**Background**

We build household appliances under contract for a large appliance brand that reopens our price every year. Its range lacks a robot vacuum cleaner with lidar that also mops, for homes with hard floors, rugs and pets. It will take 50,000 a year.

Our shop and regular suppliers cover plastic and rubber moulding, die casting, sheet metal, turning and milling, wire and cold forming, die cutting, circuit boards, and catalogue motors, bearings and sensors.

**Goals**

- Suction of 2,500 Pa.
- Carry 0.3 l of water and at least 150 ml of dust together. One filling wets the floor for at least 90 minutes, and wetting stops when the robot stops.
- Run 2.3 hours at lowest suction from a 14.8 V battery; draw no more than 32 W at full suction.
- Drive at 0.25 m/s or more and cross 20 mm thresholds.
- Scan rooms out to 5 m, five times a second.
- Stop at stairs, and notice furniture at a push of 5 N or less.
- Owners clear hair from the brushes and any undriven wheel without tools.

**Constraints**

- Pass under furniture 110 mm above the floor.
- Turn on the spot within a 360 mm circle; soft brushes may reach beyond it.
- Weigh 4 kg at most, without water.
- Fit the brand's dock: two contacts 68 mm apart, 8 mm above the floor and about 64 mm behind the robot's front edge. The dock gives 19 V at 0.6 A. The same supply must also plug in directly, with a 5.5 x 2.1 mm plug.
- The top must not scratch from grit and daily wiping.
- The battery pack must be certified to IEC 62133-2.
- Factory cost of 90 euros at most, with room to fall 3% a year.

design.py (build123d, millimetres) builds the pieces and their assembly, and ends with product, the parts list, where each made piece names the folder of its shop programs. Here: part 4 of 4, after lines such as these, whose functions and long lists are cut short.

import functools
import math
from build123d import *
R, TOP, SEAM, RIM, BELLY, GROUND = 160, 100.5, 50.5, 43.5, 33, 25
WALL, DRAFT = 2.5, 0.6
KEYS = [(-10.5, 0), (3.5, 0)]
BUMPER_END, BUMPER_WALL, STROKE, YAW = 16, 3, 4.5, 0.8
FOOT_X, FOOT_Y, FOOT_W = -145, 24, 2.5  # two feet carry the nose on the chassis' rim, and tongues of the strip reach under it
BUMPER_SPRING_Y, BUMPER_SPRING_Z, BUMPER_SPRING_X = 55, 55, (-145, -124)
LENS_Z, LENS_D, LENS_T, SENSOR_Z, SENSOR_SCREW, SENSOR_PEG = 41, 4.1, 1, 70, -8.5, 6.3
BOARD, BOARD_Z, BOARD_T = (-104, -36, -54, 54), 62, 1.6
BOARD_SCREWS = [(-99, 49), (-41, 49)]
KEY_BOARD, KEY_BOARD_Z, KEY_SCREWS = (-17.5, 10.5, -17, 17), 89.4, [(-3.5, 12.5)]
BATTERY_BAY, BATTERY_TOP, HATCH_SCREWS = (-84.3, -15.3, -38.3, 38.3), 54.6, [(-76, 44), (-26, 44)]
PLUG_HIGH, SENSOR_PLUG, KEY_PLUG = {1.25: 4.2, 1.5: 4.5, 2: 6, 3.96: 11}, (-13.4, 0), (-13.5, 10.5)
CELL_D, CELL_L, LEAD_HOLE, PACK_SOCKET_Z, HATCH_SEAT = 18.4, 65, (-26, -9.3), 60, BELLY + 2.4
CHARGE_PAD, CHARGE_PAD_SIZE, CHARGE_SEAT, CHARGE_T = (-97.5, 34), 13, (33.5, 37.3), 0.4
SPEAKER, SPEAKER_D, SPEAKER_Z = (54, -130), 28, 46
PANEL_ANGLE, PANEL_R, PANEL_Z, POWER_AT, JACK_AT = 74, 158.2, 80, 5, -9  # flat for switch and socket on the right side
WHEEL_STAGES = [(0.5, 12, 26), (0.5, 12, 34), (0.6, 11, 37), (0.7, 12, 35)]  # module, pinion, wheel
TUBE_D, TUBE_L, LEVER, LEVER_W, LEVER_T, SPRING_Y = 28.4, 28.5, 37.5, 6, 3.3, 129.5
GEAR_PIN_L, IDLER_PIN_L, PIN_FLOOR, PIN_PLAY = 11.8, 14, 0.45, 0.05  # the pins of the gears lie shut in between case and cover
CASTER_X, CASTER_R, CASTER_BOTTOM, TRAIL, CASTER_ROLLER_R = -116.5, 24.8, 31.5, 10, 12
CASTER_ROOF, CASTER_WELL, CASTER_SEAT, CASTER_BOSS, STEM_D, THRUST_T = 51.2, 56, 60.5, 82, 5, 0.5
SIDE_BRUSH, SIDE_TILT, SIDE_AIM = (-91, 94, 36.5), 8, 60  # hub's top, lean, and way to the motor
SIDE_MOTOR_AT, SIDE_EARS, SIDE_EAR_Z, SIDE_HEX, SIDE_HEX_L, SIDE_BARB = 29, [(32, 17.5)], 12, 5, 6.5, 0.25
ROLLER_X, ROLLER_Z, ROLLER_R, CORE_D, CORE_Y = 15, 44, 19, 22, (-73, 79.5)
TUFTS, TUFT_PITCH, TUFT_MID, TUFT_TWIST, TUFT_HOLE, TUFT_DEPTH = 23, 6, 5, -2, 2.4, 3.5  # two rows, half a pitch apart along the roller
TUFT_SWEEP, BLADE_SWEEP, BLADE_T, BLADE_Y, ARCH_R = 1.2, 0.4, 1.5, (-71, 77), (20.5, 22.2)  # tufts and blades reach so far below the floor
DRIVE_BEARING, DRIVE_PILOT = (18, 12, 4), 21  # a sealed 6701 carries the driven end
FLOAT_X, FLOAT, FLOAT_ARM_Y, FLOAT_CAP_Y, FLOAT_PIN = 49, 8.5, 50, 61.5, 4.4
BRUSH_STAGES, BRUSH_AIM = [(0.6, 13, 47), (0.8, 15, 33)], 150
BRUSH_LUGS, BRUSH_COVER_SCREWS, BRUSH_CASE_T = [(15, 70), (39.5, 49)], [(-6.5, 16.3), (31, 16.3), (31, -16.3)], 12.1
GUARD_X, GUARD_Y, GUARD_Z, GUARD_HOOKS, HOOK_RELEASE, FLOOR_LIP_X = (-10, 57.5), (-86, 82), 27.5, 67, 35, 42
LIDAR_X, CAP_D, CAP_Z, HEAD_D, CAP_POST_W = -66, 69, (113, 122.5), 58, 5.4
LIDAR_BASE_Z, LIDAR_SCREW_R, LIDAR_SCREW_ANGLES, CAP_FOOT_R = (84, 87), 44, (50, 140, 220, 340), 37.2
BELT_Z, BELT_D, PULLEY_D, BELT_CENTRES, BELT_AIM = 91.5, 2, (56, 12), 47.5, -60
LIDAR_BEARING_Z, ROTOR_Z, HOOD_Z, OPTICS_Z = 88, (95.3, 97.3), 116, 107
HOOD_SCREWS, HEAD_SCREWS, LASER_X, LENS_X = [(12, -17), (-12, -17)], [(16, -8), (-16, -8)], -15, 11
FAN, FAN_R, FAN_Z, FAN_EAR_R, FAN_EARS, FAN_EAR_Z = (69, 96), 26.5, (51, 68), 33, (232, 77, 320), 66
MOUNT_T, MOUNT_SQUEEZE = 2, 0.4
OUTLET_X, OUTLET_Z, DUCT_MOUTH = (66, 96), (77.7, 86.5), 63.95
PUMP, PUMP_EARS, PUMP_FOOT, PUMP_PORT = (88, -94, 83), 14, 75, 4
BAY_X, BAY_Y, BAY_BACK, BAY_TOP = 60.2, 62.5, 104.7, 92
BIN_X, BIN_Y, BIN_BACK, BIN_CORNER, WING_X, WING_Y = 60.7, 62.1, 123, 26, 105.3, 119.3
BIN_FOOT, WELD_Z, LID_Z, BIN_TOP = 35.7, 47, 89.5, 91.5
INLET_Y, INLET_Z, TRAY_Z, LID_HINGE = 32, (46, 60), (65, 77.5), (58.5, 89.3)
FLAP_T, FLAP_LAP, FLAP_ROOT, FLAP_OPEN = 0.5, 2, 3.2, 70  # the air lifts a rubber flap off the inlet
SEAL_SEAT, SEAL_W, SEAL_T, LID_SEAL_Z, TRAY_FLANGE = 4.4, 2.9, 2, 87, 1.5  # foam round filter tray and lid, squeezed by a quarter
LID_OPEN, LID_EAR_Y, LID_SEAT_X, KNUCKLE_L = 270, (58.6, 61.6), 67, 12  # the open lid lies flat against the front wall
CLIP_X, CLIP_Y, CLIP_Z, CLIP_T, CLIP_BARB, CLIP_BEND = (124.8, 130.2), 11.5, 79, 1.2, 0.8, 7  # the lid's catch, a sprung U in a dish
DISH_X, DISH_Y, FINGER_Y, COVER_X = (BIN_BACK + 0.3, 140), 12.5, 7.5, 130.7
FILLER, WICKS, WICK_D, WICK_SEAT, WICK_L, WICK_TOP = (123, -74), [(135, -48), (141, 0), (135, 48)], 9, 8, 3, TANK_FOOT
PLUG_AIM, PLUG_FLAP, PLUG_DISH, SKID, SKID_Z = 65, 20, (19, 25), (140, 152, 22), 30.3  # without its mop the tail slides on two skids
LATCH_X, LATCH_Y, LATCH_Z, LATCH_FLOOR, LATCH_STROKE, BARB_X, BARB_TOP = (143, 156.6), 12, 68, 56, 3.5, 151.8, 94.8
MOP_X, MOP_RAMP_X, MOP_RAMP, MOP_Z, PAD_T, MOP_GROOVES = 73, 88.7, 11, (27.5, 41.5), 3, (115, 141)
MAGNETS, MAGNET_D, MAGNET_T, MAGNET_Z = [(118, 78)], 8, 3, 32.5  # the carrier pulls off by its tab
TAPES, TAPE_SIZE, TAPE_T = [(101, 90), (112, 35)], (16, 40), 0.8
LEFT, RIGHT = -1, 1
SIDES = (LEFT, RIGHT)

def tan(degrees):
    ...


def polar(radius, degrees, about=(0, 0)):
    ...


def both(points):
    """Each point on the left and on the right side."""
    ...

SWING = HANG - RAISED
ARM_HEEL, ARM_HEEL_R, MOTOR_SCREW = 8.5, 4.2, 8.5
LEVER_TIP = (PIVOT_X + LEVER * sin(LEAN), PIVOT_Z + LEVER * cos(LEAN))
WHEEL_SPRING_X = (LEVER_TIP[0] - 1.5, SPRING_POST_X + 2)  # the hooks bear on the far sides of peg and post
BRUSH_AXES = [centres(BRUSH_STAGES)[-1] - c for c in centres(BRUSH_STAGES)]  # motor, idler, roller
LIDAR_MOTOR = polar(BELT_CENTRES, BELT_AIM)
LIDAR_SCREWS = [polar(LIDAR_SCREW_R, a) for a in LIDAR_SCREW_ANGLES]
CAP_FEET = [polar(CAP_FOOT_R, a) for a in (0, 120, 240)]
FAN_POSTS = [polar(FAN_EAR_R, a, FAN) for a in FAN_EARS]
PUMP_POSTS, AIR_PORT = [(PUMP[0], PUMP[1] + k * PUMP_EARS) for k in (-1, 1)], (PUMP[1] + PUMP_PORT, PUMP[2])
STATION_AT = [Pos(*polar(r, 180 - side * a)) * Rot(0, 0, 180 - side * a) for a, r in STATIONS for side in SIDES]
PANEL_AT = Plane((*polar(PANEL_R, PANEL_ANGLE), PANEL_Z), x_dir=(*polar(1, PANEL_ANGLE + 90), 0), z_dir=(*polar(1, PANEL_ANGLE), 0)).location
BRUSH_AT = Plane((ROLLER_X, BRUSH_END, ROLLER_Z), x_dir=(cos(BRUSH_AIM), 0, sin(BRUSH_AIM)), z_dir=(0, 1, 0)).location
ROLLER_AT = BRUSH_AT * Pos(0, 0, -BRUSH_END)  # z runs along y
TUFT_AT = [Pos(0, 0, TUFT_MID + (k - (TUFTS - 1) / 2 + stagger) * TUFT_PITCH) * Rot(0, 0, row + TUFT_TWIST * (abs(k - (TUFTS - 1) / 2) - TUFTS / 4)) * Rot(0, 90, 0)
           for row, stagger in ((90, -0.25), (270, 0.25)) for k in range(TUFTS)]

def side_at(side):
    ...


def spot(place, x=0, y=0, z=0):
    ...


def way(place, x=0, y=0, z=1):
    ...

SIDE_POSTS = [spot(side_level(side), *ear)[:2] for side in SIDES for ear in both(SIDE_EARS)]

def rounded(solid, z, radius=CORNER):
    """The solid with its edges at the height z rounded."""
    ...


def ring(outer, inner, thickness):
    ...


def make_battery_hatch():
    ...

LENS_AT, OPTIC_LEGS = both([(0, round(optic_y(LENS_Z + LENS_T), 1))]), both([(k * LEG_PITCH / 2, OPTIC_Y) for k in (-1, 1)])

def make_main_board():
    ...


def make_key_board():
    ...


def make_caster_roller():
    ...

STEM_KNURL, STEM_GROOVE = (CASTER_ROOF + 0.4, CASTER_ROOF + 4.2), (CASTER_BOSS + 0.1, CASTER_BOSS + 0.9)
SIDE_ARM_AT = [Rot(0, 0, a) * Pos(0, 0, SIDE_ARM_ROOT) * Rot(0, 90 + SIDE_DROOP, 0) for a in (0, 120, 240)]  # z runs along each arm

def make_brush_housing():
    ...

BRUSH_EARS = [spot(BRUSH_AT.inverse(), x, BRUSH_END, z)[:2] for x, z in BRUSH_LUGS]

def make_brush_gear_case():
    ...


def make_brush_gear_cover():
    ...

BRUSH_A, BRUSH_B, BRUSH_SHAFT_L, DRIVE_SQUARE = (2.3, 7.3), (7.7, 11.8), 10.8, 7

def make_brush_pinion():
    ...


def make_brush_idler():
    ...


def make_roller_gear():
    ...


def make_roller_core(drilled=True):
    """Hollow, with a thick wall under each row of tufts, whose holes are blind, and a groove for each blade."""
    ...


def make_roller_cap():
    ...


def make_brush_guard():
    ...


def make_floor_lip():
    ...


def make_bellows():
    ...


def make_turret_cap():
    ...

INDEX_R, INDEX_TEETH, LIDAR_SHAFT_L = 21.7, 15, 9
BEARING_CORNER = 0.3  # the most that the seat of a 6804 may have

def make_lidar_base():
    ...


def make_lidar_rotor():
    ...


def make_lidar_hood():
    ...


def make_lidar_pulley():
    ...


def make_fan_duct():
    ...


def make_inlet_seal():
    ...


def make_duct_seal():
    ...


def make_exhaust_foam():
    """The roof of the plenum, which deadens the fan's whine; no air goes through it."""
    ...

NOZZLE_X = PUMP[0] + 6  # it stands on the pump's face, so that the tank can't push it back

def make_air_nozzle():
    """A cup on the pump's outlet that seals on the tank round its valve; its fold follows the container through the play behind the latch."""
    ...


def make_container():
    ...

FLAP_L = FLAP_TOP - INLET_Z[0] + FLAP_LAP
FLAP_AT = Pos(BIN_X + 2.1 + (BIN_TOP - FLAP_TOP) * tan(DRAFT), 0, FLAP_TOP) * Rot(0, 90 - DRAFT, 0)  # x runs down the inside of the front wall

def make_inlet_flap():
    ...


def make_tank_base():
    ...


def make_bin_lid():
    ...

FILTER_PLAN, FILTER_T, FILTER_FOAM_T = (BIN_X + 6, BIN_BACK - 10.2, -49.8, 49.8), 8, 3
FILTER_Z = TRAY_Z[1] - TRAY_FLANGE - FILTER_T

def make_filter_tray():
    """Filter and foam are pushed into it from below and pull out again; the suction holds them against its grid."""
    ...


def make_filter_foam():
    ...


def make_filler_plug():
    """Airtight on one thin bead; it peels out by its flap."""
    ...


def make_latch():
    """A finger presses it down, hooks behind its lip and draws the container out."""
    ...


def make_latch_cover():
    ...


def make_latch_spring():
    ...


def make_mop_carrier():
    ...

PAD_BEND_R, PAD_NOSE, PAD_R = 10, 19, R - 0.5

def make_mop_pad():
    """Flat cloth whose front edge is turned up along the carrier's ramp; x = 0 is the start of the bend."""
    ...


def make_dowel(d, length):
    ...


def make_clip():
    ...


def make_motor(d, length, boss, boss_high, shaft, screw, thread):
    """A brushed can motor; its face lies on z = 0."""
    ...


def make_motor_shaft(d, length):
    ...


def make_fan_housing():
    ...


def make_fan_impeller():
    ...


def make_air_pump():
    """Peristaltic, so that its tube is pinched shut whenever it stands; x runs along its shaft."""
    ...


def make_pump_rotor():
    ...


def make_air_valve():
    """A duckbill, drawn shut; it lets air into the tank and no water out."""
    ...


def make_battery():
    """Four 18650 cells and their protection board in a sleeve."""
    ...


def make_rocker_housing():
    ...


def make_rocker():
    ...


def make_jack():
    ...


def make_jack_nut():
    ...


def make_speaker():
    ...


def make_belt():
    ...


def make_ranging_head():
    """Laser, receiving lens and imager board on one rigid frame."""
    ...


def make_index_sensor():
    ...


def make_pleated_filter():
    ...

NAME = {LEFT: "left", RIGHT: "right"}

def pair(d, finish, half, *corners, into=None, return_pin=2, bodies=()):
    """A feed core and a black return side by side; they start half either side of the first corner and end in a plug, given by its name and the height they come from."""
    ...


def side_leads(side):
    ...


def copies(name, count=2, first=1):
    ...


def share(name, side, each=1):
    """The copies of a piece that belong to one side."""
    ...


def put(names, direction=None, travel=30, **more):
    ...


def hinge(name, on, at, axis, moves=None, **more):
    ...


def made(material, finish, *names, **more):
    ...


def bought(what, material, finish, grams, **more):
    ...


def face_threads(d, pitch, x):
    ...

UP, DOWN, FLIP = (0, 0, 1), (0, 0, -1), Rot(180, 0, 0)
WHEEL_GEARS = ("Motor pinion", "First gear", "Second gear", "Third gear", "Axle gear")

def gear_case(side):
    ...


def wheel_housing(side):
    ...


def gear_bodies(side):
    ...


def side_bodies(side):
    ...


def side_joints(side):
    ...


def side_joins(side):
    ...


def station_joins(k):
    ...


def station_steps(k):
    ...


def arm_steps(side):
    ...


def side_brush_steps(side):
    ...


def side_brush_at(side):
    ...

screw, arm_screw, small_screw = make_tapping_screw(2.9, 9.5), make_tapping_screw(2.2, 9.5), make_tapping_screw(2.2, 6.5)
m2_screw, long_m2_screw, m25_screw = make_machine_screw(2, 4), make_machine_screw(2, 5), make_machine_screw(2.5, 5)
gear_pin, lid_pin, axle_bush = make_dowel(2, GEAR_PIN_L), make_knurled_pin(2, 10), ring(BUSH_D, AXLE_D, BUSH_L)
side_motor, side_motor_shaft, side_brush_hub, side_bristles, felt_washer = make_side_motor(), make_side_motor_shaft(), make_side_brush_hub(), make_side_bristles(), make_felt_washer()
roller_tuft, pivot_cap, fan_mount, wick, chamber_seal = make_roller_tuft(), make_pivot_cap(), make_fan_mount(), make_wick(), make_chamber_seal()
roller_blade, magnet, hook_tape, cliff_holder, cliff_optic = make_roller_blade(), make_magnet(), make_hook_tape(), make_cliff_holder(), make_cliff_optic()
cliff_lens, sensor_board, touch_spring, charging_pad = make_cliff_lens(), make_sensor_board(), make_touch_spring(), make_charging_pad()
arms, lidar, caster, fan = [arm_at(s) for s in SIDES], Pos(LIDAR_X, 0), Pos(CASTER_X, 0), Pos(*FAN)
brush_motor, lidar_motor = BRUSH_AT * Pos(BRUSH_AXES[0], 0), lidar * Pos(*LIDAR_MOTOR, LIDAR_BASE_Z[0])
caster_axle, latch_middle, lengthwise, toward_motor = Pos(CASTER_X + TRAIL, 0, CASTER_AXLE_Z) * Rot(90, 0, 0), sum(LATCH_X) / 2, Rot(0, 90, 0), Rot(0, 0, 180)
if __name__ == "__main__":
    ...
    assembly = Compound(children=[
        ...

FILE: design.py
        caster * Pos(0, 0, CASTER_SEAT - THRUST_T) * ring(8, STEM_D + 0.2, THRUST_T),  # Caster washer-1
        caster * Pos(0, 0, STEM_GROOVE[0] + 0.05) * make_clip(),  # Caster clip-1
        caster_axle * make_caster_roller(),  # Caster roller-1
        caster_axle * Pos(0, 0, -10) * make_dowel(3, 20),  # Caster pin-1
        *[side_at(s) * side_motor for s in SIDES],  # Side motor
        *[side_brush_at(s) * side_motor_shaft for s in SIDES],  # Side motor shaft
        *[Pos(*p, SIDE_BRUSH[2] + SIDE_EAR_Z + 2) * screw for p in SIDE_POSTS],  # Side motor screw
        *[side_brush_at(s) * felt_washer for s in SIDES],  # Felt washer
        *[side_brush_at(s) * side_brush_hub for s in SIDES],  # Side brush hub
        *[side_brush_at(s) * arm * side_bristles for s in SIDES for arm in SIDE_ARM_AT],  # Side bristles
        make_brush_housing(),  # Brush housing-1
        BRUSH_AT * make_brush_gear_case(),  # Brush gear case-1
        BRUSH_AT * make_brush_gear_cover(),  # Brush gear cover-1
        *[BRUSH_AT * Pos(*p, 2) * small_screw for p in BRUSH_EARS],  # Brush case screw
        *[BRUSH_AT * Pos(*p, BRUSH_CASE_T + 1.9) * arm_screw for p in BRUSH_COVER_SCREWS],  # Brush cover screw
        brush_motor * Rot(0, 0, 90) * make_motor(27.7, 37.8, 10, 2, 2.3, 8, 2.5),  # Brush motor-1
        brush_motor * make_motor_shaft(2.3, BRUSH_SHAFT_L),  # Brush motor shaft-1
        *[brush_motor * Pos(*p, 2) * m25_screw for p in both([(0, 8)])],  # Brush motor screw
        brush_motor * toward_motor * make_brush_pinion(),  # Brush pinion-1
        BRUSH_AT * Pos(BRUSH_AXES[1], 0) * toward_motor * make_brush_idler(),  # Brush idler-1
        BRUSH_AT * Pos(BRUSH_AXES[1], 0, PIN_FLOOR) * make_dowel(3, IDLER_PIN_L),  # Idler pin-1
        BRUSH_AT * toward_motor * make_roller_gear(),  # Roller gear-1
        BRUSH_AT * Pos(0, 0, 2 - DRIVE_BEARING[2]) * ring(DRIVE_BEARING[0], 15.3, DRIVE_BEARING[2]),  # Drive bearing outer ring-1
        BRUSH_AT * Pos(0, 0, 2 - DRIVE_BEARING[2]) * ring(14.8, *DRIVE_BEARING[1:]),  # Drive bearing inner ring-1
        ROLLER_AT * make_roller_core(),  # Roller core-1
        *[ROLLER_AT * at * roller_tuft for at in TUFT_AT],  # Roller tuft
        *[ROLLER_AT * Rot(0, 0, a) * Pos(0, BLADE_T / 2) * Rot(90, 0, 0) * roller_blade for a in (0, 180)],  # Roller blade
        ROLLER_AT * Pos(0, 0, CORE_Y[0]) * ring(19, 13.4, 5),  # Roller bearing outer ring-1
        ROLLER_AT * Pos(0, 0, CORE_Y[0]) * ring(12.9, 10, 5),  # Roller bearing inner ring-1
        Pos(ROLLER_X, 0, ROLLER_Z) * Rot(-90, 0, 0) * make_roller_cap(),  # Roller cap-1
        make_brush_guard(),  # Brush guard-1
        Pos(FLOOR_LIP_X, GUARD_Y[1] - 5.2, GUARD_Z) * Rot(90, 0, 0) * make_floor_lip(),  # Floor lip-1
        make_bellows(),  # Bellows-1
        *[Pos(FLOAT_X, s * FLOAT_CAP_Y, ROLLER_Z + FLOAT_PIN / 2 + 0.1) * Rot(0, 0, 90 - 90 * s) * pivot_cap for s in SIDES],  # Pivot cap
        *[Pos(FLOAT_X, s * FLOAT_CAP_Y, ROLLER_Z + FLOAT_PIN / 2 + 2.1) * screw for s in SIDES],  # Pivot screw
        lidar * make_turret_cap(),  # Turret cap-1
        *[lidar * Pos(*p, LIDAR_BASE_Z[0]) * FLIP * arm_screw for p in CAP_FEET],  # Cap screw
        lidar * make_lidar_base(),  # Lidar base-1
        *[lidar * Pos(*p, LIDAR_BASE_Z[0]) * FLIP * screw for p in LIDAR_SCREWS],  # Lidar screw
        lidar * Pos(0, 0, LIDAR_BEARING_Z) * ring(23.8, 20, 7),  # Lidar bearing inner ring-1
        lidar * Pos(0, 0, LIDAR_BEARING_Z) * rounded(ring(32, 24.3, 7).solid(), 7, BEARING_CORNER),  # Lidar bearing outer ring-1
        lidar * Pos(0, 0, LIDAR_BASE_Z[1]) * ring(16, 12, 7),  # Fixed coil-1
        lidar * Pos(0, 0, LIDAR_BEARING_Z) * ring(11, 8.1, 7.3),  # Turning coil-1
        lidar * Pos(0, INDEX_R, LIDAR_BASE_Z[1]) * make_index_sensor(),  # Index sensor-1
        lidar * make_lidar_rotor(),  # Lidar rotor-1
        lidar * make_ranging_head(),  # Ranging head-1
        *[lidar * Pos(*p, ROTOR_Z[1] + 6) * small_screw for p in HEAD_SCREWS],  # Head screw
        lidar * make_lidar_hood(),  # Lidar hood-1
        *[lidar * Pos(*p, HOOD_Z + 1.6) * small_screw for p in HOOD_SCREWS],  # Hood screw
        lidar_motor * make_motor(24.4, 12.3, 6, 1.2, 2, MOTOR_SCREW, 2),  # Lidar motor-1
        lidar_motor * make_motor_shaft(2, LIDAR_SHAFT_L),  # Lidar motor shaft-1
        *[lidar_motor * Pos(k * MOTOR_SCREW, 0, LIDAR_BASE_Z[1] - LIDAR_BASE_Z[0]) * long_m2_screw for k in (-1, 1)],  # Lidar motor screw
        lidar * Pos(*LIDAR_MOTOR) * make_lidar_pulley(),  # Lidar pulley-1
        lidar * Pos(0, 0, BELT_Z) * Rot(0, 0, BELT_AIM) * make_belt(),  # Lidar belt-1
        fan * make_fan_housing(),  # Fan housing-1
        fan * make_fan_impeller(),  # Fan impeller-1
        *[Pos(*p, FAN_EAR_Z - MOUNT_T + MOUNT_SQUEEZE / 2) * fan_mount for p in FAN_POSTS],  # Fan mount
        Pos(*FAN_POSTS[2], FAN_Z[1]) * ring(7, 3.2, 0.5),  # Fan washer-1
        *[Pos(*p, FAN_Z[1] + (2.2 if p in FAN_POSTS[:2] else 0.5)) * screw for p in FAN_POSTS],  # Fan screw
        make_fan_duct(),  # Fan duct-1
        fan * Pos(0, 0, FAN_Z[1]) * make_inlet_seal(),  # Inlet seal-1
        Pos(sum(OUTLET_X) / 2, DUCT_MOUTH, sum(OUTLET_Z) / 2) * Rot(90, 0, 0) * make_duct_seal(),  # Duct seal-1
        Pos(0, 0, FAN_Z[1]) * make_exhaust_foam(),  # Exhaust foam-1
        Pos(*PUMP) * make_air_pump(),  # Air pump-1
        Pos(*PUMP) * make_pump_rotor(),  # Pump rotor-1
        *[Pos(*p, PUMP_FOOT + 2) * arm_screw for p in PUMP_POSTS],  # Pump screw
        Pos(NOZZLE_X, *AIR_PORT) * lengthwise * make_air_nozzle(),  # Air nozzle-1
        make_container(),  # Container-1
        make_tank_base(),  # Tank base-1
        Pos(WING_X + (AIR_PORT[1] - WELD_Z) * tan(DRAFT), *AIR_PORT) * lengthwise * make_air_valve(),  # Air valve-1
        FLAP_AT * make_inlet_flap(),  # Inlet flap-1
        *[Pos(*p, WICK_TOP - WICK_L) * wick for p in WICKS],  # Wick
        make_bin_lid(),  # Bin lid-1
        *[Pos(LID_HINGE[0], s * (BIN_Y - 0.7), LID_HINGE[1]) * Rot(90 * s, 0, 0) * lid_pin for s in SIDES],  # Lid pin
        make_filter_tray(),  # Filter tray-1
        *[Pos(0, 0, z) * chamber_seal for z in (TRAY_Z[1] - TRAY_FLANGE - SEAL_T, LID_SEAL_Z)],  # Chamber seal
        Pos(0, 0, FILTER_Z - FILTER_FOAM_T) * make_filter_foam(),  # Filter foam-1
        Pos(0, 0, FILTER_Z) * make_pleated_filter(),  # Pleated filter-1
        Pos(*FILLER, BIN_TOP - 0.2) * Rot(0, 0, PLUG_AIM) * make_filler_plug(),  # Filler plug-1
        make_latch(),  # Latch-1
        Pos(latch_middle, 0, LATCH_FLOOR) * make_latch_spring(),  # Latch spring-1
        make_latch_cover(),  # Latch cover-1
        make_mop_carrier(),  # Mop carrier-1
        *[Pos(*p, z) * magnet for z in (MAGNET_Z, MAGNET_Z - MAGNET_T) for p in both(MAGNETS)],  # Mop magnet
        *[Pos(*p, MOP_Z[0]) * hook_tape for p in both(TAPES)],  # Hook tape
        Pos(MOP_RAMP_X + PAD_BEND_R * tan(MOP_RAMP / 2), 0, MOP_Z[0] - PAD_T) * make_mop_pad(),  # Mop pad-1
        make_battery(),  # Battery-1
        make_battery_hatch(),  # Battery hatch-1
        *[Pos(*p, HATCH_SEAT) * FLIP * screw for p in both(HATCH_SCREWS)],  # Hatch screw
        *[Pos(*p, CHARGE_SEAT[0]) * charging_pad for p in both([CHARGE_PAD])],  # Charging pad
        Pos(0, 0, BOARD_Z) * make_main_board(),  # Main board-1
        *[Pos(*p, BOARD_Z + BOARD_T) * screw for p in both(BOARD_SCREWS)],  # Board screw
        *[at * cliff_holder for at in STATION_AT],  # Cliff holder
        *[at * Pos(*p, LENS_Z) * cliff_lens for at in STATION_AT for p in LENS_AT],  # Cliff lens
        *[at * cliff_optic for at in STATION_AT],  # Cliff emitter
        *[at * Rot(0, 0, 180) * cliff_optic for at in STATION_AT],  # Cliff receiver
        *[at * Pos(0, 0, SENSOR_Z) * sensor_board for at in STATION_AT],  # Sensor board
        *[at * Pos(SENSOR_SCREW, 0, SENSOR_Z + BOARD_T) * small_screw for at in STATION_AT],  # Sensor screw
        Pos(0, 0, KEY_BOARD_Z) * make_key_board(),  # Key board-1
        *[Pos(*p, KEY_BOARD_Z + BOARD_T) * touch_spring for p in KEYS],  # Touch spring
        *[Pos(*p, KEY_BOARD_Z) * FLIP * small_screw for p in both(KEY_SCREWS)],  # Key screw
        Pos(*SPEAKER, SPEAKER_Z) * make_speaker(),  # Speaker-1
        PANEL_AT * Pos(POWER_AT, 0) * make_rocker_housing(),  # Power switch-1
        PANEL_AT * Pos(POWER_AT, 0, 0.75) * Rot(0, 11, 0) * make_rocker(),  # Power rocker-1
        PANEL_AT * Pos(JACK_AT, 0) * make_jack(),  # Charging socket-1
        PANEL_AT * Pos(JACK_AT, 0, -4) * make_jack_nut(),  # Socket nut-1
    ])

    WHITE, BLACK, GREY, SMOKED, NATURAL = "white plastic", "black plastic", "#3b3d44 plastic", "#2f3032 plastic", "#ece8dc plastic"
    WHEEL_MOTOR, SIDE_MOTOR = "brushed DC motor 370, 12 V, 5600 rpm, 3 mN m, stall 1.2 A, with Hall encoder and knurled shaft", "side brush gear motor 12 V 1.5 W, 50:1 gearbox, 160 rpm"
    BRUSH_MOTOR, LIDAR_DRIVE = "brushed DC motor 27.7 x 38, 12 V 8 W, 9500 rpm, 8 mN m, knurled shaft", "flat brushed DC motor 24.4 x 12, 5 V 0.5 W, 2000 rpm, knurled shaft"
    BLOWER, MICROSWITCH = "brushless fan motor with radial impeller, 14.4 V 22 W, 25500 rpm, 2500 Pa, with driver and ball bearings", "snap-action limit switch 12.8 long, 30 V 1 A, 0.4 N, with a leaf lever that trips 9 from its holes and may be pressed flat"

    ROCKER, COILS = "miniature snap-in rocker switch, on-off, 30 V 3 A", "rotary transformer coil pair 5 V 2 W with optical data link"
    AIR_PUMP, SEALED_BEARING = "micro peristaltic air pump with gear motor, 5 V 0.3 W, 60 rpm, 3 ml/min", "sealed ball bearing 6701-2RS, 12 x 18 x 4"
    outward = way(PANEL_AT)
    power_tabs, jack_tail = spot(PANEL_AT, POWER_AT + 2.5, 0, -16.5), spot(PANEL_AT, JACK_AT, 0, -13)
    brush_tabs, lidar_tab, key_pins = spot(brush_motor, 0, 0, -40.3), spot(lidar_motor, 8.4, 0, -14), (KEY_PLUG[0], KEY_PLUG[1] - 1.5 * 1.25)
    product = {
        "name": "Robot vacuum and mop with lidar",
        "yearly": 50000,
        "pieces": {
            **made("PC-ABS", WHITE, "Chassis", "Upper shell", "Bumper", "Bumper strip", "Turret cap", "Battery hatch", "Brush guard"),
            **made("PC-ABS", BLACK, "Left wheel housing", "Right wheel housing", "Wheel hub", "Brush housing", "Pivot cap", "Fan duct", "Lidar base", "Lidar rotor", "Lidar hood", "Cliff holder"),
            **made("PA6-GF30", BLACK, "Left gear case", "Right gear case", "Gear cover", "Brush gear case", "Brush gear cover"),
            **made("acetal (POM)", NATURAL, "Motor pinion", "Second gear", "Axle gear", "Brush pinion", "Roller gear", "Lidar pulley"),
            **made("PA6", NATURAL, "First gear", "Third gear", "Brush idler"),
            **made("acetal (POM)", GREY, "Caster fork", "Latch"), **made("PA6", BLACK, "Caster roller"), **made("TPU", WHITE, "Side brush hub"),
            **made("PC", SMOKED, "Container", "Tank base", "Latch cover"), **made("ABS", SMOKED, "Bin lid"), **made("ABS", GREY, "Mop carrier", "Filter tray", "Roller core", "Roller cap"),
            **made("PC", "#0b0b0c plastic", "Bumper window"), **made("PC", "clear", "Cliff lens"), **made("rubber EPDM", "#f4f4f2 plastic", "Buffer"),
            **made("rubber NR", "black rubber", "Tyre"), **made("rubber EPDM", "black rubber", "Bellows", "Floor lip", "Fan mount", "Filler plug", "Roller blade", "Inlet flap", "Air nozzle"),
            **made("foam", "dark grey foam", "Inlet seal", "Duct seal", "Chamber seal", "Exhaust foam", "Filter foam"),
            **made("felt", "white felt", "Felt washer", "Wick"), **made("fabric", "#a9c6de fabric", "Mop pad"),
            **made("cold-heading steel C10C", "nickel", "Wheel axle", "Caster stem"), **made("brass C260", "nickel", "Charging pad", set=True),
            **made("stainless steel 304", "stainless steel", "Wheel spring", "Bumper spring", "Latch spring"), **made("spring steel", "tin", "Touch spring"),
            **made("FR4", "green", "Main board", "Sensor board", "Key board"),
            **{n: {"bought": "TAPPING 2.9x9.5"} for n in ("Shell screw", "Housing screw", "Side motor screw", "Pivot screw", "Lidar screw", "Fan screw", "Hatch screw", "Board screw")},
            **{n: {"bought": "TAPPING 2.2x9.5"} for n in ("Bumper screw", "Arm screw", "Brush cover screw", "Cap screw", "Pump screw")},
            **{n: {"bought": "TAPPING 2.2x6.5"} for n in ("Brush case screw", "Head screw", "Hood screw", "Sensor screw", "Key screw")},
            **{n: {"bought": size} for n, size in {
                "Wheel motor screw": "ISO7045 M2x4", "Lidar motor screw": "ISO7045 M2x5", "Brush motor screw": "ISO7045 M2.5x5",  # each with a locking patch on its thread
                "Fan washer": "ISO7089 M3", "Idler pin": "ISO2338 3x14", "Caster pin": "ISO2338 3x20", "Caster clip": "DIN6799 4", "Mop magnet": "MAGNET 8x3",
                "Lidar bearing inner ring": "BEARING 6804", "Lidar bearing outer ring": "BEARING 6804", "Roller bearing inner ring": "BEARING 6800", "Roller bearing outer ring": "BEARING 6800",
                "Charging socket": "JACK 5.5x2.1"}.items()},
            "Hook tape": bought("self-adhesive hook tape 16 wide, cut 40 long", "nylon", BLACK, 0.3),
            "Air pump": bought(AIR_PUMP, "pbt", BLACK, 15), "Pump rotor": bought(AIR_PUMP, "acetal", NATURAL, 1),
            "Air valve": bought("duckbill check valve for a 4 mm hole", "silicone", "#d9502b plastic", 0.1),
            **{f"Drive bearing {which} ring": bought(SEALED_BEARING, "bearing steel", "steel", 1.5) for which in ("inner", "outer")},
            "Cliff emitter": bought("infrared LED 3 mm, 940 nm, 20 mA, 0.03 W", "epoxy", "clear", 0.15), "Cliff receiver": bought("phototransistor 3 mm with daylight filter, SFH309FA", "epoxy", BLACK, 0.15),
            "Caster washer": bought("PTFE thrust washer 5.2 x 8 x 0.5", "PTFE", NATURAL, 0.03),
            "Socket nut": bought("panel nut M8 x 1", "brass", "nickel", 0.6, threads=[{"male": False, "d": 8, "pitch": 1, "from": [0, 0, 0], "to": [0, 0, 2]}]),
            "Gear pin": bought("needle roller DIN 5402 2 x 11.8, hardened and ground", "bearing steel", "steel", 0.3),
            "Lid pin": bought("solid hinge pin 2 x 10 with one knurled end", "stainless steel 304", "stainless steel", 0.25),
            "Top glass": bought("toughened glass 4 mm, white backed, cut to size", "glass", "#f1f4f2 paint", 646),
            "Axle bush": bought("sintered bronze bush 5 x 8 x 4, knurled outside", "sintered bronze", "bronze", 0.8),
            "Wheel motor": bought(WHEEL_MOTOR, "steel", "zinc steel", 60, threads=face_threads(2, 0.4, MOTOR_SCREW)), "Wheel motor shaft": bought(WHEEL_MOTOR, "steel", "steel", 0.3),
            "Brush motor": bought(BRUSH_MOTOR, "steel", "zinc steel", 75.2, threads=face_threads(2.5, 0.45, 8)), "Brush motor shaft": bought(BRUSH_MOTOR, "steel", "steel", 0.5),
            "Lidar motor": bought(LIDAR_DRIVE, "steel", "zinc steel", 21.6, threads=face_threads(2, 0.4, MOTOR_SCREW)), "Lidar motor shaft": bought(LIDAR_DRIVE, "steel", "steel", 0.3),
            "Side motor": bought(SIDE_MOTOR, "steel", BLACK, 50), "Side motor shaft": bought(SIDE_MOTOR, "acetal", NATURAL, 1),
            "Fan housing": bought(BLOWER, "pbt", BLACK, 60), "Fan impeller": bought(BLOWER, "pbt", GREY, 10),
            "Side bristles": bought("nylon bristle bundle 57 long", "nylon", WHITE, 0.4), "Roller tuft": bought("nylon bristle tuft 13 long, folded round a barbed wire anchor", "nylon", BLACK, 0.1),
            "Lidar belt": bought("round drive belt 2 mm, endless, 200 long", "rubber NBR", "black rubber", 0.8, flexible=True),
            "Ranging head": bought("laser triangulation module 5 V 1.5 W, 0.2 to 6 m, with lens and imager board", "aluminium", "dark grey paint", 22),
            "Fixed coil": bought(COILS, "copper", "copper", 4), "Turning coil": bought(COILS, "copper", "copper", 2),
            "Index sensor": bought("slotted photo interrupter 3.3 V, 2.2 gap", "pc", BLACK, 0.3),
            "Battery": bought("lithium-ion pack 4 x 18650, 14.8 V 2600 mAh, 10 A, with protection board, thermistor and keyed socket", "steel", "blue plastic", 205),
            "Pleated filter": bought("pleated fine filter in a soft frame, 100 x 46 x 8", "paper", "white", 8),
            "Speaker": bought("voice loudspeaker 28 across, 8 ohm, 1 W", "steel", "zinc steel", 5.5),
            **{f"{n} switch": bought(MICROSWITCH, "pbt", BLACK, 0.5) for n in ("Lift", "Bumper")},
            **{f"{n} switch lever": bought(MICROSWITCH, "stainless steel 301", "stainless steel", 0.1) for n in ("Lift", "Bumper")},
            "Power switch": bought(ROCKER, "pa66", BLACK, 1.4), "Power rocker": bought(ROCKER, "pa66", BLACK, 0.5)},
        "bodies": {
            "frame": ["Chassis-1"], **side_bodies(LEFT), **side_bodies(RIGHT),
            "bumper": ["Bumper-1", "Bumper window-1", "Buffer-1", "Bumper strip-1", *copies("Bumper screw", 5)],
            "caster": ["Caster fork-1", "Caster stem-1", "Caster washer-1", "Caster clip-1", "Caster pin-1"], "caster roller": ["Caster roller-1"],
            "brush housing": ["Brush housing-1", "Brush gear case-1", "Brush gear cover-1", "Brush motor-1", "Idler pin-1", "Roller cap-1", "Roller bearing inner ring-1", "Brush guard-1", "Floor lip-1",
                              "Drive bearing outer ring-1", "Bellows-1", *copies("Brush case screw"), *copies("Brush cover screw", 3), *copies("Brush motor screw")],
            "roller": ["Roller core-1", "Roller gear-1", "Roller bearing outer ring-1", "Drive bearing inner ring-1", *copies("Roller tuft", 2 * TUFTS), *copies("Roller blade")],
            "brush idler": ["Brush idler-1"], "brush motor": ["Brush motor shaft-1", "Brush pinion-1"],
            "lidar": ["Lidar rotor-1", "Lidar bearing outer ring-1", "Turning coil-1", "Ranging head-1", "Lidar hood-1", *copies("Head screw"), *copies("Hood screw")],
            "lidar motor": ["Lidar motor shaft-1", "Lidar pulley-1"], "fan": ["Fan impeller-1"], "pump": ["Pump rotor-1"], "power switch": ["Power rocker-1"],
            "container": ["Container-1", "Tank base-1", "Filter tray-1", "Chamber seal-1", "Filter foam-1", "Pleated filter-1", "Filler plug-1", "Latch cover-1", "Latch spring-1", "Mop carrier-1", "Mop pad-1",
                          "Air valve-1", "Inlet flap-1", *copies("Wick", 3), *copies("Mop magnet", 4), *copies("Hook tape", 4)],
            "latch": ["Latch-1"], "bin lid": ["Bin lid-1", "Chamber seal-2", *copies("Lid pin")]},
        "joins": [
            *side_joins(LEFT), *side_joins(RIGHT),
            ["Top glass-1", "Upper shell-1", "glue"], ["Bumper window-1", "Bumper-1", "glue"], ["Buffer-1", "Bumper-1", "glue"],
            ["Caster stem-1", "Caster fork-1", "press"], ["Caster pin-1", "Caster fork-1", "snap"],
            ["Brush pinion-1", "Brush motor shaft-1", "press"], *[[tuft, "Roller core-1", "press"] for tuft in copies("Roller tuft", 2 * TUFTS)],
            ["Roller bearing outer ring-1", "Roller core-1", "glue"], ["Roller bearing inner ring-1", "Roller cap-1", "glue"],
            ["Drive bearing outer ring-1", "Brush gear case-1", "glue"], ["Drive bearing inner ring-1", "Roller gear-1", "press"], *[[blade, "Roller core-1", "glue"] for blade in copies("Roller blade")],
            ["Brush guard-1", "Brush housing-1", "snap"],  # pulls off with about 20 N at either end
            ["Floor lip-1", "Brush guard-1", "glue"], ["Bellows-1", "Brush housing-1", "glue"],
            ["Lidar bearing inner ring-1", "Lidar base-1", "glue"], ["Lidar bearing outer ring-1", "Lidar rotor-1", "glue"], ["Lidar pulley-1", "Lidar motor shaft-1", "press"],
            ["Fixed coil-1", "Lidar base-1", "glue"], ["Turning coil-1", "Lidar rotor-1", "glue"], ["Index sensor-1", "Lidar base-1", "glue"],
            ["Duct seal-1", "Fan duct-1", "glue"], ["Inlet seal-1", "Fan housing-1", "glue"], ["Exhaust foam-1", "Chassis-1", "glue"], ["Air nozzle-1", "Air pump-1", "press"],
            ["Tank base-1", "Container-1", "weld"], ["Latch cover-1", "Container-1", "weld"],  # ultrasonic, the ridges that melt are left off
            *[[w, "Tank base-1", "press"] for w in copies("Wick", 3)], ["Filler plug-1", "Container-1", "press"], ["Air valve-1", "Container-1", "press"], ["Inlet flap-1", "Container-1", "glue"],
            ["Pleated filter-1", "Filter tray-1", "press"], ["Filter foam-1", "Filter tray-1", "press"], ["Chamber seal-1", "Filter tray-1", "glue"], ["Chamber seal-2", "Bin lid-1", "glue"], *[[pin, "Bin lid-1", "press"] for pin in copies("Lid pin")],
            *[join for upper, lower in zip(copies("Mop magnet"), copies("Mop magnet", first=3))
              for join in ([upper, "Tank base-1", "glue"], [lower, "Mop carrier-1", "glue"], [lower, upper, "magnet"])],
            *[[tape, "Mop carrier-1", "glue"] for tape in copies("Hook tape", 4)],
            *[["Mop pad-1", tape, "glue"] for tape in copies("Hook tape", 4)],  # its loops cling to the hooks and peel off for washing
            *[join for k in range(1, 5) for join in station_joins(k)],
            *[[spring, "Key board-1", "solder"] for spring in copies("Touch spring")],
            ["Speaker-1", "Chassis-1", "glue"], ["Power switch-1", "Upper shell-1", "snap"]],
        "joints": [
            *side_joints(LEFT), *side_joints(RIGHT),
            hinge("caster swivel", "frame", (CASTER_X, 0, CASTER_SEAT), UP, "caster"), hinge("caster roller", "caster", caster_axle.position, (0, -1, 0)),
            hinge("brush float", "frame", (FLOAT_X, 0, ROLLER_Z), (0, 1, 0), "brush housing", range=[0, FLOAT], holds_by="load"),
            *[hinge(body, "brush housing", spot(BRUSH_AT, x), (0, -1, 0)) for body, x in zip(("brush motor", "brush idler", "roller"), BRUSH_AXES)],  # the tufts sweep rearward, up the floor lip into the throat
            hinge("lidar", "frame", (LIDAR_X, 0, BELT_Z), UP), hinge("lidar motor", "frame", spot(lidar_motor), UP), hinge("fan", "frame", (*FAN, FAN_Z[0]), DOWN),
            hinge("pump", "frame", PUMP, (1, 0, 0)),
            {"name": "bumper", "type": "turn-slide", "on": "frame", "moves": "bumper", "at": [FOOT_X, 0, BUMPER_SPRING_Z], "axis": [1, 0, 0], "about": list(UP),
             "range": {"slide": [0, STROKE], "turn": [-YAW, YAW]}, "after": {"bumper.slide": STROKE / 2}},  # struck aslant, it swings about the far guide's front stop
            {"name": "container", "type": "slide", "on": "frame", "moves": "container", "at": [BAY_BACK, 0, WELD_Z], "axis": [1, 0, 0], "range": [0, 180], "comes_out": True,
             "after": {"latch": LATCH_STROKE}, "holds_by": ["Latch-1", "Upper shell-1"]},
            {"name": "latch", "type": "slide", "on": "container", "moves": "latch", "at": [latch_middle, 0, LATCH_Z], "axis": list(DOWN), "range": [0, LATCH_STROKE]},
            hinge("bin lid", "container", (LID_HINGE[0], 0, LID_HINGE[1]), (0, -1, 0), range=[0, LID_OPEN], after={"latch": LATCH_STROKE, "container": 180, "lid catch": CLIP_BEND},
                  holds_by=["Bin lid-1", "Latch cover-1"]),
            hinge("power switch", "frame", spot(PANEL_AT, POWER_AT, 0, 0.75), way(PANEL_AT, 0, -1, 0), range=[0, 22], holds_by=["Power rocker-1", "Power switch-1"])],
        "stops": [
            *[{"joint": f"{NAME[s]} suspension", "at": at, "between": [gear_case(s), other]} for s in SIDES for at, other in ((0, "Chassis-1"), (round(SWING, 1), wheel_housing(s)))],
            {"joint": "brush float", "at": 0, "between": ["Brush housing-1", "Chassis-1"]}, {"joint": "brush float", "at": FLOAT, "between": ["Brush housing-1", "Upper shell-1"]},
            *[{"joint": "bumper.slide", "at": at, "between": ["Bumper-1", "Upper shell-1"]} for at in (0, STROKE)],
            {"joint": "container", "at": 0, "between": ["Container-1", "Chassis-1"]}, *[{"joint": "bin lid", "at": at, "between": ["Bin lid-1", "Container-1"]} for at in (0, LID_OPEN)],
            {"joint": "latch", "at": 0, "between": ["Latch-1", "Latch cover-1"]}, {"joint": "latch", "at": LATCH_STROKE, "between": ["Latch-1", "Container-1"]}],
        "couples": [
            *[{"follows": gear_bodies(s)[k], "drive": gear_bodies(s)[k + 1], "ratio": -wheel / pinion, "between": share(WHEEL_GEARS[k], s) + share(WHEEL_GEARS[k + 1], s)}
              for s in SIDES for k, (_, pinion, wheel) in reversed(list(enumerate(WHEEL_STAGES)))],
            {"follows": "brush idler", "drive": "roller", "ratio": -BRUSH_STAGES[1][2] / BRUSH_STAGES[1][1], "between": ["Brush idler-1", "Roller gear-1"]},
            {"follows": "brush motor", "drive": "brush idler", "ratio": -BRUSH_STAGES[0][2] / BRUSH_STAGES[0][1], "between": ["Brush pinion-1", "Brush idler-1"]},
            {"follows": "lidar motor", "drive": "lidar", "between": ["Lidar pulley-1", "Lidar rotor-1"], "belt": "Lidar belt-1"}],
        "followers": [{"joint": f"{NAME[s]} {what.lower()} switch", "between": [*share(f"{what} switch lever", s), pusher], "toward": -1}
                      for s in SIDES for what, pusher in (("Lift", gear_case(s)), ("Bumper", "Bumper-1"))],
        "limbs": [{"name": "lid catch", "of": "Bin lid-1", "box": [[sum(CLIP_X) / 2, -DISH_Y, CLIP_Z - 1], [DISH_X[1], DISH_Y, BIN_TOP + 1]], "at": [sum(CLIP_X) / 2, 0, CLIP_Z + CLIP_T / 2],
                   "axis": [0, -1, 0], "range": [0, CLIP_BEND]},
                  {"name": "inlet flap", "of": "Inlet flap-1", "box": [[FLAP_ROOT, -BIN_Y, -1], [FLAP_L + 1, BIN_Y, FLAP_T + 1]], "at": list(spot(FLAP_AT, FLAP_ROOT, 0, FLAP_T / 2)), "axis": [0, -1, 0], "range": [0, FLAP_OPEN]}],
        "bends": [["Bellows-1", "Container-1"], ["Air nozzle-1", "Container-1"]],
        "springs": [
            *[{"copy": share("Wheel spring", s)[0], "from": [f"{NAME[s]} arm", [WHEEL_SPRING_X[0], s * SPRING_Y, LEVER_TIP[1]]], "to": ["frame", [WHEEL_SPRING_X[1], s * SPRING_Y, LEVER_TIP[1]]]} for s in SIDES],
            *[{"copy": share("Bumper spring", s)[0], "from": ["bumper", [BUMPER_SPRING_X[0], s * BUMPER_SPRING_Y, BUMPER_SPRING_Z]],
               "to": ["frame", [BUMPER_SPRING_X[1], s * BUMPER_SPRING_Y, BUMPER_SPRING_Z]]} for s in SIDES],
            {"copy": "Latch spring-1", "from": ["container", [latch_middle, 0, LATCH_FLOOR]], "to": ["latch", [latch_middle, 0, LATCH_Z]]}],
        "drives": [
            *[{"joint": f"{NAME[s]} wheel", "by": share("Wheel motor", s) + share("Wheel motor shaft", s), "rated": 0.13, "peak": 0.6, "speed": 470} for s in SIDES],
            *[{"joint": f"{NAME[s]} side brush", "by": share("Side motor", s) + share("Side motor shaft", s), "rated": 0.03, "peak": 0.1, "speed": 960} for s in SIDES],
            {"joint": "roller", "by": ["Brush motor-1", "Brush motor shaft-1"], "rated": 0.05, "peak": 0.3, "speed": 6200},
            {"joint": "lidar", "by": ["Lidar motor-1", "Lidar motor shaft-1"], "rated": 0.002, "peak": 0.01, "speed": 1980},
            {"joint": "fan", "by": ["Fan housing-1", "Fan impeller-1"], "rated": 0.006, "peak": 0.012, "speed": 153000},
            {"joint": "pump", "by": ["Air pump-1", "Pump rotor-1"], "rated": 0.01, "peak": 0.04, "speed": 360}],
        "tools": [{"on": "Container-1", "at": [135, 0, 62], "payload_kg": 0.3}],  # the water
        "rolls": {"along": [-1, 0, 0], "wheels": [["left wheel", "Tyre-1"], ["right wheel", "Tyre-2"]]},  # on a floor the arms rise, caster and pad bear too, and the side brushes bend flat
        # Rails: the pack gives 14.8 V at up to 10 A through a 10 A fuse and a transistor that the power switch works, which cuts every drive. The drives would take 3.3 A at their ratings and 7.3 A at their limits; at full suction the controller holds roller and side brushes back, so that the robot stays within 32 W, or 2.2 A.
        # A step-down converter makes 5 V at 2 A from that rail or from the dock, and a regulator 3.3 V at 0.8 A.
        # 19 V at 0.6 A comes from the two pads or the socket to a charger chip, which holds 16.8 V and revives a flat pack by itself, with the power switch on or off.
        # 14.8 V: each wheel motor from its H-bridge (limit 0.8 A, which spares the gears) by a 6-wire lead that also carries its encoder; the roller motor from its H-bridge (limit 3.3 A) by a 2-wire lead;
        # each side brush motor from a low-side switch with a shunt and a resettable fuse by a 2-wire lead;
        # the fan has its own driver and takes supply, speed command and pulses by a 4-wire lead.
        # 5 V: lidar motor and air pump from low-side switches; the lidar coil from an H-bridge through a capacitor, by a 5-wire lead that also feeds the data receiver and returns the range; the speaker from its amplifier.
        # Of a lead with more than two wires, the feed and the return are drawn
        # The leads of pack, keys and lidar lie in loops, so that the pack comes out and the shell lifts far enough to unplug them.
        # 3.3 V: four sensor boards, index sensor, key board, and the bumper and lift switches, each by its own lead to an input of the controller. There are no brakes.
        "cables": [
            *side_leads(LEFT), *side_leads(RIGHT),
            *pair(1.9, "red plastic", (0, -3.96, 0), (*LEAD_HOLE, PACK_SOCKET_Z), (*LEAD_HOLE, 69), (-19, -44, 64), (-19, -44, 82), into=("battery", 81.5), return_pin=3),
            *pair(1.1, "red plastic", way(PANEL_AT, -2.5, 0, 0), power_tabs, spot(PANEL_AT, POWER_AT + 2.5, 0, -23.5), (42, 123, 82), (42, 60, 81), (10, 36, 79), into=("power switch", 79)),
            *pair(1.3, "red plastic", way(PANEL_AT, -2, 0, 0), jack_tail, spot(PANEL_AT, JACK_AT, 0, -23), (46, 60, 85), (12, 28, 82), (-20, 27, 79), into=("socket", 79)),
            *pair(1.6, "yellow plastic", (0, 0, 1.5), (*polar(FAN_R, 210, FAN), 62), (*polar(FAN_R + 9, 210, FAN), 62), (36, 60, 77), (30, 24, 78), into=("fan", 78)),
            *pair(1.4, "red plastic", way(brush_motor, 0, -9.2, 0), brush_tabs, (brush_tabs[0], 30, brush_tabs[2]), (-24, 18, 80), into=("main brush", 81), bodies=["brush housing"]),
            *pair(1.2, "grey plastic", (0, -0.625, 0), (*key_pins, KEY_BOARD_Z - PLUG_HIGH[1.25]), (*key_pins, 79), (22, 7, 79), (22, -6, 79), into=("keys", 79)),
            *pair(0.9, "red plastic", (0, 1, 0), lidar_tab, (-29, *lidar_tab[1:]), (-30, 22, 74), into=("lidar motor", 74)),
            *pair(1, "grey plastic", (1.2, 0, 0), (LIDAR_X, -5.6, LIDAR_BASE_Z[1]), (LIDAR_X, -5.6, 78), (-68, -32, 78), (-90, -32, 78), into=("lidar coil", 78)),
            *pair(1, "grey plastic", (0.6, 0, 0), (LIDAR_X, INDEX_R, LIDAR_BASE_Z[1]), (LIDAR_X, INDEX_R, 79), (-62, 58, 79), (-92, 58, 79), (-92, 12, 79), into=("lidar index", 78)),
            *pair(0.9, "red plastic", (0, 4, 0), (PUMP[0] - 31, *PUMP[1:]), (PUMP[0] - 44, *PUMP[1:]), (28, -62, 80), (-26, -62, 75), (-50, -62, 74), into=("pump", 74)),
            *pair(0.9, "red plastic", (1.2, 0, 0), (LIDAR_X, 0, LIDAR_BEARING_Z + 1), (LIDAR_X, 0, OPTICS_Z), bodies=["lidar"] * 2),
            *pair(1, "red plastic", (0, 3, 0), (*SPEAKER, SPEAKER_Z + 5), (*SPEAKER, 62), (47, -92, 70), (36, -28, 77), (-20, -20, 75), into=("speaker", 75))],
        "order": [
            put("Chassis-1"), put(copies("Charging pad"), DOWN, 10), put("Speaker-1", UP, 20),
            {"group": "caster roller", "steps": [put("Caster roller-1"), put("Caster pin-1", (0, 1, 0), 25)]},
            {"group": "caster", "steps": [put("Caster fork-1"), put("Caster stem-1", DOWN, 55), put("Caster washer-1", UP), put("@caster roller", DOWN, 25)]},
            put("@caster", DOWN, 60), put("Caster clip-1", (-1, 0, 0), 8),
            *[put(share("Side motor", s) + share("Side motor shaft", s), UP, 50) for s in SIDES], put(copies("Side motor screw", 4), UP),
            *arm_steps(LEFT), *arm_steps(RIGHT),
            {"group": "brush drive", "steps": [
                put("Brush gear case-1"), put(["Brush motor-1", "Brush motor shaft-1"], (0, -1, 0), 20), put(copies("Brush motor screw"), (0, 1, 0), 20), put("Idler pin-1", (0, 1, 0), 20),
                put(["Drive bearing outer ring-1", "Drive bearing inner ring-1"], (0, 1, 0), 20), put("Roller gear-1", (0, 1, 0), 20), put("Brush pinion-1", (0, 1, 0), 15), put("Brush idler-1", (0, 1, 0), 15), put("Brush gear cover-1", (0, 1, 0), 10),
                put(copies("Brush cover screw", 3), (0, 1, 0), 15)]},
            {"group": "brush unit", "steps": [put("Brush housing-1"), put("@brush drive", (0, 1, 0), 50), put(copies("Brush case screw"), (0, 1, 0), 25), put("Bellows-1", (1, 0, 0), 10)]},
            put("@brush unit", UP, 70), put(copies("Pivot cap"), UP, 50), put(copies("Pivot screw"), UP, 50),
            {"group": "fan", "steps": [put(["Fan housing-1", "Fan impeller-1"]), put("Inlet seal-1", UP, 5)]},
            {"group": "duct", "steps": [put("Fan duct-1"), put("Duct seal-1", (0, -1, 0), 5)]},
            put(copies("Fan mount", 3), UP), put("@fan", UP, 55), put("Fan washer-1", UP), put("Fan screw-3", UP), put("@duct", UP), put(copies("Fan screw"), UP),
            put("Exhaust foam-1", UP, 10), {"group": "pump", "steps": [put(["Air pump-1", "Pump rotor-1"]), put("Air nozzle-1", (1, 0, 0), 8)]}, put("@pump", UP), put(copies("Pump screw"), UP),
            *[put(share("Bumper switch", s) + share("Bumper switch lever", s), UP, 20) for s in SIDES], put(copies("Bumper spring"), UP, 15),
            *[step for k in range(1, 5) for step in station_steps(k)], put(copies("Sensor screw", 4), UP, 15), put("Main board-1", UP), put(copies("Board screw", 4), UP),
            {"group": "filter", "steps": [put("Filter tray-1"), put("Chamber seal-1", DOWN, 12), put("Pleated filter-1", DOWN, 15), put("Filter foam-1", DOWN, 15)]},
            {"group": "lid", "steps": [put("Bin lid-1"), put("Chamber seal-2", DOWN, 15)]},
            {"group": "container", "steps": [
                put("Container-1"), put("Tank base-1", DOWN, 20), put(copies("Wick", 3), DOWN, 10), put(copies("Mop magnet"), DOWN, 10), put("Air valve-1", (-1, 0, 0), 12),
                put("Latch spring-1", UP, 40), put("Latch-1", UP, 35), put("Filler plug-1", UP, 10), {"put": ["Inlet flap-1"], "path": [[12, 0, 0], [0, 0, 50]]},
                put("@filter", UP), put("@lid", UP, 20), put("Latch cover-1", UP, 8), *[put(share("Lid pin", s), (0, s, 0), 12) for s in SIDES]]},
            put("@container", (1, 0, 0), 110),
            {"group": "lidar rotor", "steps": [
                put("Lidar rotor-1"), put(["Lidar bearing outer ring-1", "Lidar bearing inner ring-1"], DOWN, 10), put("Turning coil-1", DOWN, 10), put("Ranging head-1", UP, 25),
                put(copies("Head screw"), UP, 20), put("Lidar hood-1", UP, 25), put(copies("Hood screw"), UP, 10)]},
            {"group": "lidar", "steps": [
                put("Lidar base-1"), put("Fixed coil-1", UP, 10), put("Index sensor-1", UP, 10), put(["Lidar motor-1", "Lidar motor shaft-1"], DOWN, 12), put(copies("Lidar motor screw"), UP, 10),
                put("Lidar pulley-1", UP, 10), put("@lidar rotor", UP, 12), put("Lidar belt-1", in_place="wound")]},
            {"group": "keys", "steps": [put("Key board-1"), put(copies("Touch spring"), UP, 5)]},
            {"group": "shell", "steps": [
                put("Upper shell-1"), put("@lidar", DOWN, 70), put(copies("Lidar screw", 4), DOWN), put("Turret cap-1", UP, 40), put(copies("Cap screw", 3), DOWN), put("@keys", DOWN, 50),
                put(copies("Key screw"), DOWN), put(["Power switch-1", "Power rocker-1"], outward, 20), put("Charging socket-1", outward, 20), put("Socket nut-1", [-v for v in outward], 12)]},
            put("@shell", UP, 55), put(copies("Shell screw", 6), DOWN, 60),
            {"group": "bumper", "steps": [put("Bumper-1"), put("Bumper window-1", (-1, 0, 0), 150), put("Buffer-1", (-1, 0, 0), 150)]},
            put("@bumper", UP, 75), put("Bumper strip-1", DOWN, 55), put(copies("Bumper screw", 5), DOWN, 20), put("Top glass-1", UP),
            put("Battery-1", DOWN), put("Battery hatch-1", DOWN, 10), put(copies("Hatch screw", 4), DOWN, 15),
            {"group": "roller", "steps": [
                put("Roller core-1"), *[put(tuft, way(ROLLER_AT * at), 8) for tuft, at in zip(copies("Roller tuft", 2 * TUFTS), TUFT_AT)],
                *[put(blade, way(ROLLER_AT, k, 0, 0), 5) for blade, k in zip(copies("Roller blade"), (1, -1))],
                put(["Roller bearing outer ring-1", "Roller bearing inner ring-1"], (0, -1, 0), 8), put("Roller cap-1", (0, -1, 0), 8)]},
            {"put": ["@roller"], "path": [[0, -4.5, 0], [0, 0, -45]]},
            {"group": "guard", "steps": [put("Brush guard-1"), put("Floor lip-1", DOWN, 6)]}, put("@guard", DOWN, 25),
            *side_brush_steps(LEFT), *side_brush_steps(RIGHT),
            {"group": "mop", "steps": [put("Mop carrier-1"), put(copies("Mop magnet", first=3), UP, 10), put(copies("Hook tape", 4), DOWN, 5), put("Mop pad-1", DOWN, 10)]}, put("@mop", DOWN, 20)],
        "show": [
            {"move": {"lidar": 720, "fan": 1440}, "seconds": 1, "steady": True},
            {"move": {"roll": 250, "lidar": 2520, "fan": 5040, "pump": 900, "roller": 2160, "left side brush": 1080, "right side brush": 1080}, "seconds": 2.5, "steady": True},
            {"move": {"bumper.slide": STROKE, "lidar": 2880}, "seconds": 0.5},
            {"move": {"roll": 120, "bumper.slide": 0, "caster swivel": 180, "lidar": 3600, "fan": 7200, "roller": 3240, "left side brush": 1620, "right side brush": 1620}, "seconds": 1},
            {"move": {"left suspension": 27, "right suspension": 27, "brush float": 6, "lidar": 4320}, "seconds": 0.8},
            {"move": {"left suspension": 0, "right suspension": 0, "brush float": 0, "lidar": 4680}, "seconds": 0.5}],
        "spec": {"size": [2 * R + 5, 2 * R, CAP_Z[1]], "grams": 3500, "volts": 14.8, "watts": 32, "run_hours": 2.3,
                 "flows": [{"of": "air", "bar": 0.025, "in": [ROLLER_X + 16, TUFT_MID, GUARD_Z + 3], "out": [54, 138, 45], "open": {"inlet flap": FLAP_OPEN}, "bore": 2},
                           {"of": "water", "bar": 0.005, "in": [*FILLER, BIN_TOP - 10], "out": [*WICKS[1], WICK_TOP + 1], "bore": 2}]}}
